**Kick-off: clamp for round standing seam roofs**

Solar installers are asking us for a clamp that fixes modules to metal roofs whose standing seams end in a round bulb. They may not pierce the sheet, because that ends the roof's warranty. Plan for 100,000 clamps a year.

**What it meets**
- Seam: a hollow sheet bulb, 17 to 18.5 mm in diameter, on a stem up to 5 mm thick.
- Our click-in module clamp. Its foot is 50 mm long and needs a channel along the seam: 12.5 mm opening, 12.7 mm deep, 11.4 mm wide at the floor and 16.9 mm under the lips. The lips are 3.2 mm deep at the edge and 2.5 mm at the root.
- Module frames, which rest on top. Give them at least 6 mm of flat on each side of the channel.

**On the roof**
- It goes on from above, anywhere along the seam, and arrives as one unit with nothing loose to drop.
- One hand tool, used from one side.
- It stands outdoors for 25 years, with no upkeep beyond an occasional check.

**Loads per clamp**
- 1.5 kN down from modules and snow, shared by two frames, on roofs pitched up to 20 degrees. It must not slide.
- 1 kN of wind uplift.
- Fitters leave their drivers at up to 15 Nm. Any threaded fastening must survive that, and the clamp must still hold.
- However hard it is tightened, it may not squeeze the bulb by more than 3 mm.

**Limits**
- Height 80 mm overall.
- Mass 140 g, since a fitter carries a hundred at a time.

We are a mounting-hardware firm with a general metal shop: presses, machining, sheet cutting and bending, welding and finishing. Regular suppliers cover castings, forgings, mouldings, extrusions, turned parts and standard fasteners.

The designer's answer:

**What the seam and the roof ask**

The bulb is 17 to 18.5 mm wide on a stem of up to 5 mm. The clamp therefore has to open past 18.5 mm to go on, then close under the bulb to hold against uplift.

On a 20 degree roof, 1.5 kN of weight pulls down the slope with 1,500 × sin 20° = 513 N. Only friction resists that, so the grip is the sizing load. The bulb is hollow, so the grip must be spread along it and must stop before it crushes the sheet.

**Getting round the bulb**

A one-piece block with side screws is the simplest layout. Its mouth would have to be wider than 18.5 mm, so only the screw points could reach under the bulb, and they would dent the sheet. Two loose halves with a bolt do reach under, but they are separate pieces on a sloping roof.

I choose a fixed body and a hinged jaw, each with a shell round half the bulb. One screw closes them. It has to cross above the seam, so the order from the top is channel, hinge, screw, bulb.

**Hinge height sets the grip**

Heights are taken from the clamp's lowest point. The bulb's centre is at 10.5 mm and the screw's axis at 29.1 mm, which leaves its head about 1.3 mm clear of the shell on the largest bulb. The head presses on the jaw at 28.5 mm.

With the hinge at 49.5 mm, the bulb gets 21/39 = 0.54 of the screw's pull. At 6 Nm, a dry M8 screw with a nut factor of 0.38 pulls 6/(0.38 × 0.008) = 1.97 kN, so each side of the bulb takes 1.06 kN. At a friction of 0.3 that holds 2 × 1.06 × 0.3 = 0.64 kN along the seam.

A hinge at 40 mm would make a lower clamp, but the ratio falls to 0.39 and the hold at the same torque to 0.46 kN, less than the 513 N needed. Above the hinge's axis, the knuckle, neck and channel take another 23 mm, which gives 72.5 mm in all.

**A hinge without a pin**

A separate pin needs interleaved knuckles cut into both halves, and it is one more piece. Instead, the jaw ends in a 5 mm round bead that turns in a 5.4 mm socket in the body. The socket wraps about 250 degrees. Its opening is about 4.2 mm, so the bead can't pull out sideways and has to be slid in from the end.

**Material and process**

Both halves keep one section along the seam, with undercuts in the channel and the socket. Die casting would need slides for those undercuts. Folded stainless sheet at half the wall thickness would still weigh about 170 g with the screw.

Extruded aluminium 6063-T6 gives both sections directly, and 100,000 a year carries two dies. It has to be ordered to the T66 temper for 200 MPa proof, which the model doesn't name yet. The die asks for rounded corners, here at least 0.4 mm, and for walls that don't change thickness too abruptly. They run from 1.3 mm in the ribs above the bulb to 4.3 mm at the thread and 5.7 mm at the jaw's stop.

Both profiles are sawn to 80 mm, which carries the 50 mm foot. At 100 mm the clamp would weigh about 150 g. The body is drilled and tapped in a jig, the jaw's slot is milled in one pass, and both are tumbled to clear burrs.

**Closing on 17 mm without crushing 18.5 mm**

Each shell has a 9.25 mm inner radius, to suit the largest bulb. The centres are set 1.25 mm past the middle, so the shut bore is 16 mm wide. The shells touch a 17 mm bulb while the stop ribs above it are still 0.7 mm apart; on an 18.5 mm bulb the gap is 1.8 mm. If the bulb gives way, the ribs meet and the squeeze ends at 18.5 − 16 = 2.5 mm. The shut mouth is 5.8 mm, which clears the stem.

**Webs that spring, and the torque they allow**

The jaw's web is 2.7 mm thick. The bulb's 1.06 kN bends it most at the lower end of the screw's slot, 11.9 mm above the bulb's centre, where 76.5 mm of its length is left: 1,060 × 11.9/(76.5 × 2.7²/6) = 136 MPa. That is two thirds of proof, and it sets the fitting torque at 6 Nm. A gap of 2.4 mm between the webs leaves them free to spring.

Oil could double the screw's pull and fold the webs into that gap, so the jaw has a stop there, a rib 2 mm high behind the head's seat. It stands 0.4 mm off the body when the jaw is shut, 0.9 mm on a 17 mm bulb and 1.7 mm on an 18.5 mm one. At 6 Nm, two plain 2.7 mm webs would close by 2 × 1,970 × 21² × 18²/(3 × 70,000 × 131 × 39) = 0.5 mm, so the stop stays clear of the body. Under a much harder pull it meets the body and takes the rest.

**The screw, its thread and its seat**

A nut behind the body would be loose and could need a second tool, so the body is tapped. Its web thickens to 4.3 mm there. The thread strips at roughly π × 8 × 4.3 × 0.75 × 147 MPa = 12 kN, against 15/(0.38 × 0.008) = 4.9 kN at 15 Nm.

The head bears on a crown of 19 mm radius that stands 1 mm proud. With the jaw tilted by a large bulb, contact stays within 1.6 mm of the screw's axis. On a flat web it would move to the head's lower rim.

The screw passes through an upright slot, 9 by 11.5 mm. The slot lets the jaw swing 22.5 degrees, until its lower end meets the shank. The mouth is then 24 mm wide. The slot's sides also stop the jaw from sliding out of its socket.

At full swing the jaw's shell rises in front of the screw head, which has to stand about 20 mm out from the seam's middle. There a 25 mm screw would hold by only 3 mm of thread, so I take 30 mm.

**Bought part**

The only bought part is an ISO 4762 M8×30 socket screw in stainless steel. It is fitted dry.

**Assembly**

1. Slide the jaw's bead into the socket until the ends are flush.
2. Pass the screw through the slot and start it in the body's thread, backed out so that the jaw can swing.
3. On the roof, open the jaw, lower the clamp over the bulb, tighten to 6 Nm with a 6 mm key and click in the module clamp.

**Check against the brief**

- **Seam range, stem and fitting from above:** met. The mouth opens to 24 mm, and the shells touch every bulb before the ribs meet.
- **Squeeze of 3 mm at most:** met, 2.5 mm.
- **Channel for the foot:** met, to the given sizes and 80 mm long.
- **Frame flats of 6 mm:** met, 7.6 mm between the rounded edges.
- **One unit, one tool, one side:** met as delivered. Nothing stops the screw from being backed right out, though. It is delivered 14.5 turns out, so that the jaw can open, and leaves the thread after 19. Its last thread has to be upset behind the band to keep it in, which isn't in the model yet.
- **1.5 kN down:** to be tested, because the screw's pull adds to it in the web and shell. The channel isn't shown to hold either: with 750 N at the middle of each flange, the 1.9 mm floor sees 750 × 8.3/(80 × 1.9²/6) = 129 MPa beside the neck, but with the load at the outer end of the flat, 12.15 mm out, it sees 189 MPa. That is too near the 200 MPa proof, so the floor must become thicker.
- **No sliding at 20 degrees:** to be tested. 0.64 kN against 513 N is a thin margin and rests on the friction. A soft 17 mm bulb is the worst case: with a shut bore of 16.3 mm, an error of 0.3 mm could halve the grip, and a slide could bring modules off the roof. At 16 mm the same error still leaves 0.7 mm of squeeze, but the shut bore has to be gauged.
- **1 kN uplift:** to be tested. Estimates put webs and shells at 70 MPa or less from the wind alone. The screw's pull already gives 136 MPa, and if the peaks coincide, 206 MPa exceeds proof. The two have to be summed section by section before release.
- **15 Nm:** the thread meets it by calculation; the hold is to be tested. On a stiff bulb the legs start to yield between 8 and 9 Nm. At 15 Nm the web's sum gives 136 × 15/6 = 340 MPa, so they keep a set, which the stop holds to less than 1.7 mm at the screw. The hold along the seam that remains has to be worked out, and the webs thickened if it is under 513 N. Oil on the screw could double the pull, which would fold the webs without their stop, and dry fitting alone can't rule that out. The stop ends their closing at 1.7 mm or less and takes the rest of the pull.
- **25 years outdoors:** to be tested, above all the stainless thread in bare aluminium.
- **Height 80 mm:** met, 72.5 mm.
- **Mass 140 g:** met, 124 g.

The tight screw also stands about 20 mm out behind the tapped band. That is the price of its opening stroke.

design.py (build123d, millimetres) builds the pieces and their assembly, and ends with product, the parts list, where each made piece names the folder of its shop programs. Its other words: bodies: what moves as one, the first standing still; joints: a tree, each at 0 in the pose drawn; holds_by: the pair that keeps a setting, or hand, or load; stops: copies that meet at the end of a range; order: each copy with the way it comes from, and how far; show: about six seconds of the product at work; stands: false if it is held, hung or bolted down; mounted: what a wall, door or bench holds; comes_out: pulls right out; carries: the load of its use; yearly: how many are made in a year; spec: the ratings, loads, sizes and flows of such a product; tools: tool points with their payload.

FILE: design.py
"""Hinged clamp for round standing seams: two aluminium extrusions and one screw."""
from math import acos, atan2, cos, degrees, hypot, radians, sin, sqrt, tan

from build123d import *


# The seam runs along y at x = 0, and both profiles have their origin under it.
LENGTH = 80
HEIGHT = 72.5
EDGE_R = 0.4  # hook tips and ribs take the least radius of an extrusion die
ROUND_R = 0.8
BLEND_R = 1.2

# Shells: they close round the seam's bulb (the roof maker's size, no standard), and their lips reach under it
BULB_MIN, BULB_MAX = 17, 18.5  # the hollow sheet bulbs that the clamp is for
SQUEEZE = 1  # closing travel that is left when the shells touch the smallest bulb
BORE_W = BULB_MIN - SQUEEZE
BORE_Z = 10.5
SHELL_R = BULB_MAX / 2
SHELL = 2.6
SHELL_X = BORE_W / 2 - SHELL_R
MOUTH = 5.8
RIB_Z = 21  # top of the ribs, which meet above the bulb and keep it from being crushed

# Webs: the gap between them lets the screw spring both against hinge and bulb, until the jaw's stop meets the body
WEB = 2.7
WEB_GAP = 2.4
WEB_IN = WEB_GAP / 2
WEB_OUT = WEB_IN + WEB
BAND = 4.3  # the body's web where it is tapped
BAND_Z = 36.5
CROWN = 1  # rise of the seat for the screw's head
CROWN_R = 19
CROWN_Z = 28.5
CROWN_BLEND = 4  # into the web above it
CROWN_X = CROWN_R - CROWN - WEB_OUT
STOP_PLAY = 0.4  # between the jaw's stop and the body's web when the jaw is shut
STOP, STOP_H = WEB_GAP - STOP_PLAY, 4

# Hinge: the jaw's bead turns in the body's socket
BEAD_R = 2.5
HINGE_X, HINGE_Z = BEAD_R - WEB_OUT, 49.5
HINGE_PLAY = 0.4  # on the diameter
SOCKET_R = BEAD_R + HINGE_PLAY / 2
LIP = 1.4  # wall of the socket's front lip and of the ledge under the bead
LIP_DROP = 0.4
LIP_R = 0.6
KNUCKLE_R = (WEB_OUT - HINGE_X + SOCKET_R + LIP) / 2
KNUCKLE_X = WEB_OUT - KNUCKLE_R

# Channel for the click-in foot of a module clamp (the maker's own system), centred on the knuckle
NECK = 2.7
TOP_W = 31
FLANGE = 2
OPENING = 12.5
HOOK = 3.2
HOOK_ROOT = 2.5
FLOOR_W = 11.4
DEPTH = 12.7
WALL = 1.9
WALL_ANGLE = 15

# Screw: ISO 4762 M8x30, stainless A2-70, uncoated and fitted dry: a lubricant would double its pull on the webs
SCREW_D, PITCH = 8, 1.25
SCREW_L = 30
HEAD_D, HEAD_H, HEAD_R = 13, 8, 0.8
KEY, KEY_DEPTH, POINT = 6, 4.4, 0.6
SCREW_Z = 29.1
HEAD_X = -23  # backed out as supplied, so that the jaw can open
SLOT_W, SLOT_H, SLOT_Z = 9, 11.5, 27.8  # as wide as the ISO 273 hole for M8

# Ratings, in N and Nm
DOWNFORCE, UPLIFT = 1500, 1000
MAX_TORQUE = 15  # the thread bears twice its pull; on a large, stiff bulb the legs then take a set
FITTING_TORQUE = 6  # about 1 kN on each side of the bulb; seam and legs keep their shape
NUT_FACTOR = 0.38  # dry stainless steel on bare aluminium (VDI 2230, friction 0.3)

FROM_CORNER = (Align.MIN, Align.MIN)


def corners(sketch, *points):
    """The corners of a section that lie nearest to these points."""
    return [sketch.vertices().sort_by_distance((x, z, 0))[0] for x, z in points]


def on_shell(x, radius, side):
    """The point at x on a shell's arc, above (1) or below (-1) its middle."""
    return x, BORE_Z + side * sqrt(radius**2 - (x - SHELL_X) ** 2)


def on_wall(z, offset=0):
    """The point at height z on the channel's wall, so far out from its inner face."""
    lean = radians(WALL_ANGLE)
    return FLOOR_W / 2 + (z - HEIGHT + DEPTH) * tan(lean) + offset / cos(lean), z


def leg_section(thickness, top):
    """Shell, rib and web, which body and jaw have alike."""
    lip_x, outer_r = MOUTH / 2, SHELL_R + SHELL
    with BuildSketch() as leg:
        with Locations((WEB_IN, BORE_Z)):
            Rectangle(thickness, top - BORE_Z, align=FROM_CORNER)
        with Locations((SHELL_X, BORE_Z)):
            Circle(outer_r)
            Circle(SHELL_R, mode=Mode.SUBTRACT)
        with Locations((0, RIB_Z)):
            Rectangle(WEB_IN, SHELL, align=FROM_CORNER, mode=Mode.SUBTRACT)
        Rectangle(MOUTH, BORE_Z, mode=Mode.SUBTRACT)
        split(bisect_by=Plane.YZ)
        fillet(corners(leg, on_shell(lip_x, outer_r, -1)), BLEND_R)
        fillet(corners(leg, on_shell(lip_x, SHELL_R, -1)), ROUND_R)
        fillet(corners(leg, (0, RIB_Z), (WEB_IN, RIB_Z), on_shell(0, SHELL_R, 1)), EDGE_R)
        fillet(corners(leg, on_shell(WEB_IN + thickness, outer_r, 1)), EDGE_R)
    return leg.sketch


def channel_section():
    """Neck, floor, walls and hooked flanges."""
    floor = HEIGHT - DEPTH
    under, root = floor - WALL, HINGE_Z + SOCKET_R + LIP
    blends = [(NECK / 2, under), on_wall(under, WALL), on_wall(HEIGHT - FLANGE, WALL)]
    rounds = [(TOP_W / 2, HEIGHT - FLANGE), (TOP_W / 2, HEIGHT), (OPENING / 2, HEIGHT)]
    edges = [(OPENING / 2, HEIGHT - HOOK), on_wall(HEIGHT - HOOK_ROOT), on_wall(floor)]
    with BuildSketch() as channel:
        Polygon((0, root), (NECK / 2, root), *blends, *rounds, *edges, (0, floor), align=None)
        fillet(corners(channel, *blends), BLEND_R)
        fillet(corners(channel, *rounds), ROUND_R)
        fillet(corners(channel, *edges), EDGE_R)
        mirror(about=Plane.YZ)
    return channel.sketch


def socket_section():
    """The knuckle over the bead, its front lip, the ledge under the bead and the upper web."""
    ledge_x, ledge_r = HINGE_PLAY / 2 - WEB_IN, SOCKET_R + LIP
    with BuildSketch() as ledge:
        with Locations((HINGE_X, HINGE_Z)):
            Circle(ledge_r)
        split(bisect_by=Plane.YZ.offset(ledge_x))
    with BuildSketch() as socket:
        with Locations((KNUCKLE_X, HINGE_Z)):
            Circle(KNUCKLE_R)
        split(bisect_by=Plane.ZX.offset(HINGE_Z - LIP_DROP))
        add(ledge.sketch)
        with Locations((WEB_IN, BAND_Z)):
            Rectangle(WEB, HINGE_Z - BAND_Z, align=FROM_CORNER)
        with Locations((HINGE_X, HINGE_Z)):
            Circle(SOCKET_R, mode=Mode.SUBTRACT)
        lip_corners = [(HINGE_X - r, HINGE_Z - LIP_DROP) for r in (SOCKET_R, ledge_r)]
        ledge_corners = [(ledge_x, HINGE_Z - SOCKET_R), (ledge_x, HINGE_Z - ledge_r), (WEB_IN, HINGE_Z - SOCKET_R)]
        fillet(corners(socket, *lip_corners), LIP_R)
        fillet(corners(socket, *ledge_corners), EDGE_R)
    return socket.sketch


def make_body():
    with BuildPart() as body:
        with BuildSketch(Plane.XZ) as section:
            add(leg_section(BAND, BAND_Z))
            chamfer(corners(section, (WEB_IN + BAND, BAND_Z)), BAND - WEB)
            add(socket_section())
            with Locations((KNUCKLE_X, 0)):
                add(channel_section())
            neck_roots = [(KNUCKLE_X + side * NECK / 2, HINGE_Z + KNUCKLE_R) for side in (-1, 1)]
            fillet(corners(section, *neck_roots), BLEND_R)
            fillet(corners(section, (WEB_OUT, BAND_Z), (WEB_IN + BAND, BAND_Z - BAND + WEB)), ROUND_R)
        extrude(amount=LENGTH / 2, both=True)
        with Locations(Plane.YZ.offset(WEB_IN + BAND) * Pos(0, SCREW_Z)):
            Hole(SCREW_D / 2)  # tapped M8-6H (ISO 965) through the band
    return body.part


def make_jaw():
    with BuildPart() as jaw:
        with BuildSketch(Plane.XZ) as section:
            with Locations((CROWN_X, CROWN_Z)):
                Circle(CROWN_R)
            split(bisect_by=Plane.YZ.offset(-WEB_OUT), keep=Keep.BOTTOM)
            crown_foot, crown_top = [(end.X, end.Y) for end in section.vertices().sort_by(Axis.Y)]
            mirror(leg_section(WEB, HINGE_Z), about=Plane.YZ)
            with Locations((HINGE_X, HINGE_Z)):
                Circle(BEAD_R)
            with Locations((-WEB_IN, CROWN_Z)):
                Rectangle(2 * STOP, STOP_H)  # the stop; half of it lies in the web
            fillet(corners(section, crown_foot), BLEND_R)
            fillet(corners(section, crown_top), CROWN_BLEND)
            fillet(corners(section, (-WEB_IN, HINGE_Z - BEAD_R)), EDGE_R)
            stop_corners = [(x, CROWN_Z + side * STOP_H / 2) for x in (-WEB_IN, STOP - WEB_IN) for side in (-1, 1)]
            fillet(corners(section, *stop_corners), EDGE_R)
        extrude(amount=LENGTH / 2, both=True)
        # The slot lets the jaw tilt round the screw, which keeps it from sliding out lengthwise
        with BuildSketch(Plane.YZ):
            with Locations((0, SLOT_Z)):
                SlotOverall(SLOT_H, SLOT_W, rotation=90)
        extrude(amount=WEB_OUT + 2 * CROWN, both=True, mode=Mode.SUBTRACT)
    return jaw.part


def make_screw():
    with BuildPart() as screw:
        with BuildSketch():
            Circle(HEAD_D / 2)
        extrude(amount=HEAD_H)
        with BuildSketch():
            Circle(SCREW_D / 2)
        extrude(amount=-SCREW_L)
        fillet(screw.edges().sort_by(Axis.Z)[-1], HEAD_R)
        chamfer(screw.edges().sort_by(Axis.Z)[0], POINT)
        with BuildSketch(Plane.XY.offset(HEAD_H)):
            RegularPolygon(KEY / 2, 6, major_radius=False, rotation=30)
        extrude(amount=-KEY_DEPTH, mode=Mode.SUBTRACT)
    return screw.part


def screw_turn(swing):
    """Degrees that the screw turns until its head meets the crown, with the jaw open by swing."""
    tilt = radians(swing)
    crown_x = HINGE_X + (CROWN_X - HINGE_X) * cos(tilt) - (HINGE_Z - CROWN_Z) * sin(tilt) - CROWN_R
    return 360 * (crown_x - HEAD_X) / PITCH


SLOT_END = HINGE_Z - SLOT_Z + SLOT_H / 2  # under the hinge; the jaw opens until it meets the shank's underside
SHANK_UNDER = HINGE_Z - SCREW_Z + SCREW_D / 2
JAW_OPEN = degrees(acos(SHANK_UNDER / hypot(SLOT_END, BEAD_R)) - atan2(BEAD_R, SLOT_END))
JAW_AJAR = 6  # laid loosely round the bulb, before the screw is driven home
SCREW_TIGHT = screw_turn(0)
SCREW_PULL = 1000 * FITTING_TORQUE / (NUT_FACTOR * SCREW_D)  # N, as fitted
SCREW_OUT = -360 * (HEAD_X + SCREW_L - WEB_IN) / PITCH  # the tip leaves the thread

if __name__ == "__main__":
    body, jaw, screw = make_body(), make_jaw(), make_screw()
    assembly = Compound(children=[
        Location((0, 0, 0)) * body,  # Body-1
        Location((0, 0, 0)) * jaw,  # Jaw-1
        Location((HEAD_X, 0, SCREW_Z), (0, -90, 0)) * screw,  # Screw-1
    ])

ALLOY = "aluminium 6063-T6"
SEAM = f"round seam bulb {BULB_MIN} to {BULB_MAX}"
product = {
    "name": "Round standing seam roof clamp",
    "yearly": 100000,
    "pieces": {
        "Body": {"folder": "body", "material": ALLOY, "finish": "aluminium"},
        "Jaw": {"folder": "jaw", "material": ALLOY, "finish": "aluminium"},
        "Screw": {"bought": f"ISO4762 M{SCREW_D}x{SCREW_L}", "material": "stainless steel 304", "finish": "stainless steel"},
    },
    "bodies": {"body": ["Body-1"], "jaw": ["Jaw-1"], "screw": ["Screw-1"]},
    "joints": [
        # A hand holds the jaw open; it falls shut by its weight, and the tightened screw clamps it there
        {"name": "swing", "type": "hinge", "on": "body", "moves": "jaw", "at": [HINGE_X, 0, HINGE_Z], "axis": [0, 1, 0],
         "range": [0, JAW_OPEN], "holds_by": "hand"},
        {"name": "tighten", "type": "screw", "on": "body", "moves": "screw", "at": [WEB_IN, 0, SCREW_Z], "axis": [1, 0, 0],
         "pitch": PITCH, "range": [SCREW_OUT, SCREW_TIGHT], "comes_out": True},
    ],
    "stops": [
        {"joint": "swing", "at": JAW_OPEN, "between": ["Jaw-1", "Screw-1"]},
        {"joint": "swing", "at": 0, "between": ["Jaw-1", "Body-1"]},  # rib on rib
        {"joint": "tighten", "at": SCREW_TIGHT, "between": ["Screw-1", "Jaw-1"]},
    ],
    "order": [
        {"put": ["Body-1"]},
        {"put": ["Jaw-1"], "from": [0, -1, 0], "travel": LENGTH + 5},
        {"put": ["Screw-1"], "from": [-1, 0, 0], "travel": SCREW_L},
    ],
    "show": [
        {"move": {"swing": JAW_OPEN}, "seconds": 1.2},  # opened to pass over the bulb
        {"move": {"swing": JAW_AJAR}, "seconds": 0.8},
        {"move": {"tighten": screw_turn(JAW_AJAR)}, "seconds": 2.8},  # the head runs up to the crown
        {"move": {"tighten": SCREW_TIGHT, "swing": 0}, "seconds": 1.4},  # and pushes the jaw shut
    ],
    "stands": False,
    "mounted": ["Body-1"],  # the roof's seam holds it between the shells of body and jaw
    "carries": [{"on": ["Body-1"], "newtons": DOWNFORCE}],  # modules and snow
    "spec": {
        "size": [None, LENGTH, HEIGHT],
        "grams": 124,
        "mates": [
            ["Body-1", SEAM],
            ["Jaw-1", SEAM],
            ["Body-1", "module clamp channel"],
        ],
        "swap": {"pull": [0, 0, 1], "grip": "Body-1", "release": "tighten", "live": False, "tools": True},
        "loads": [
            {"on": "Body-1", "newtons": UPLIFT, "way": [0, 0, 1], "at": [KNUCKLE_X, 0, HEIGHT - HOOK]},  # wind, on both hooks
            {"on": "Jaw-1", "newtons": UPLIFT / 2, "way": [0, 0, -1], "at": [-MOUTH / 2, 0, BORE_Z - SHELL_R]},  # its lip's share
            {"on": "Jaw-1", "newtons": SCREW_PULL, "way": [1, 0, 0], "at": [-WEB_OUT - CROWN, 0, CROWN_Z]},  # the screw's head
            {"joint": "tighten", "newton_metres": MAX_TORQUE},
        ],
    },
}
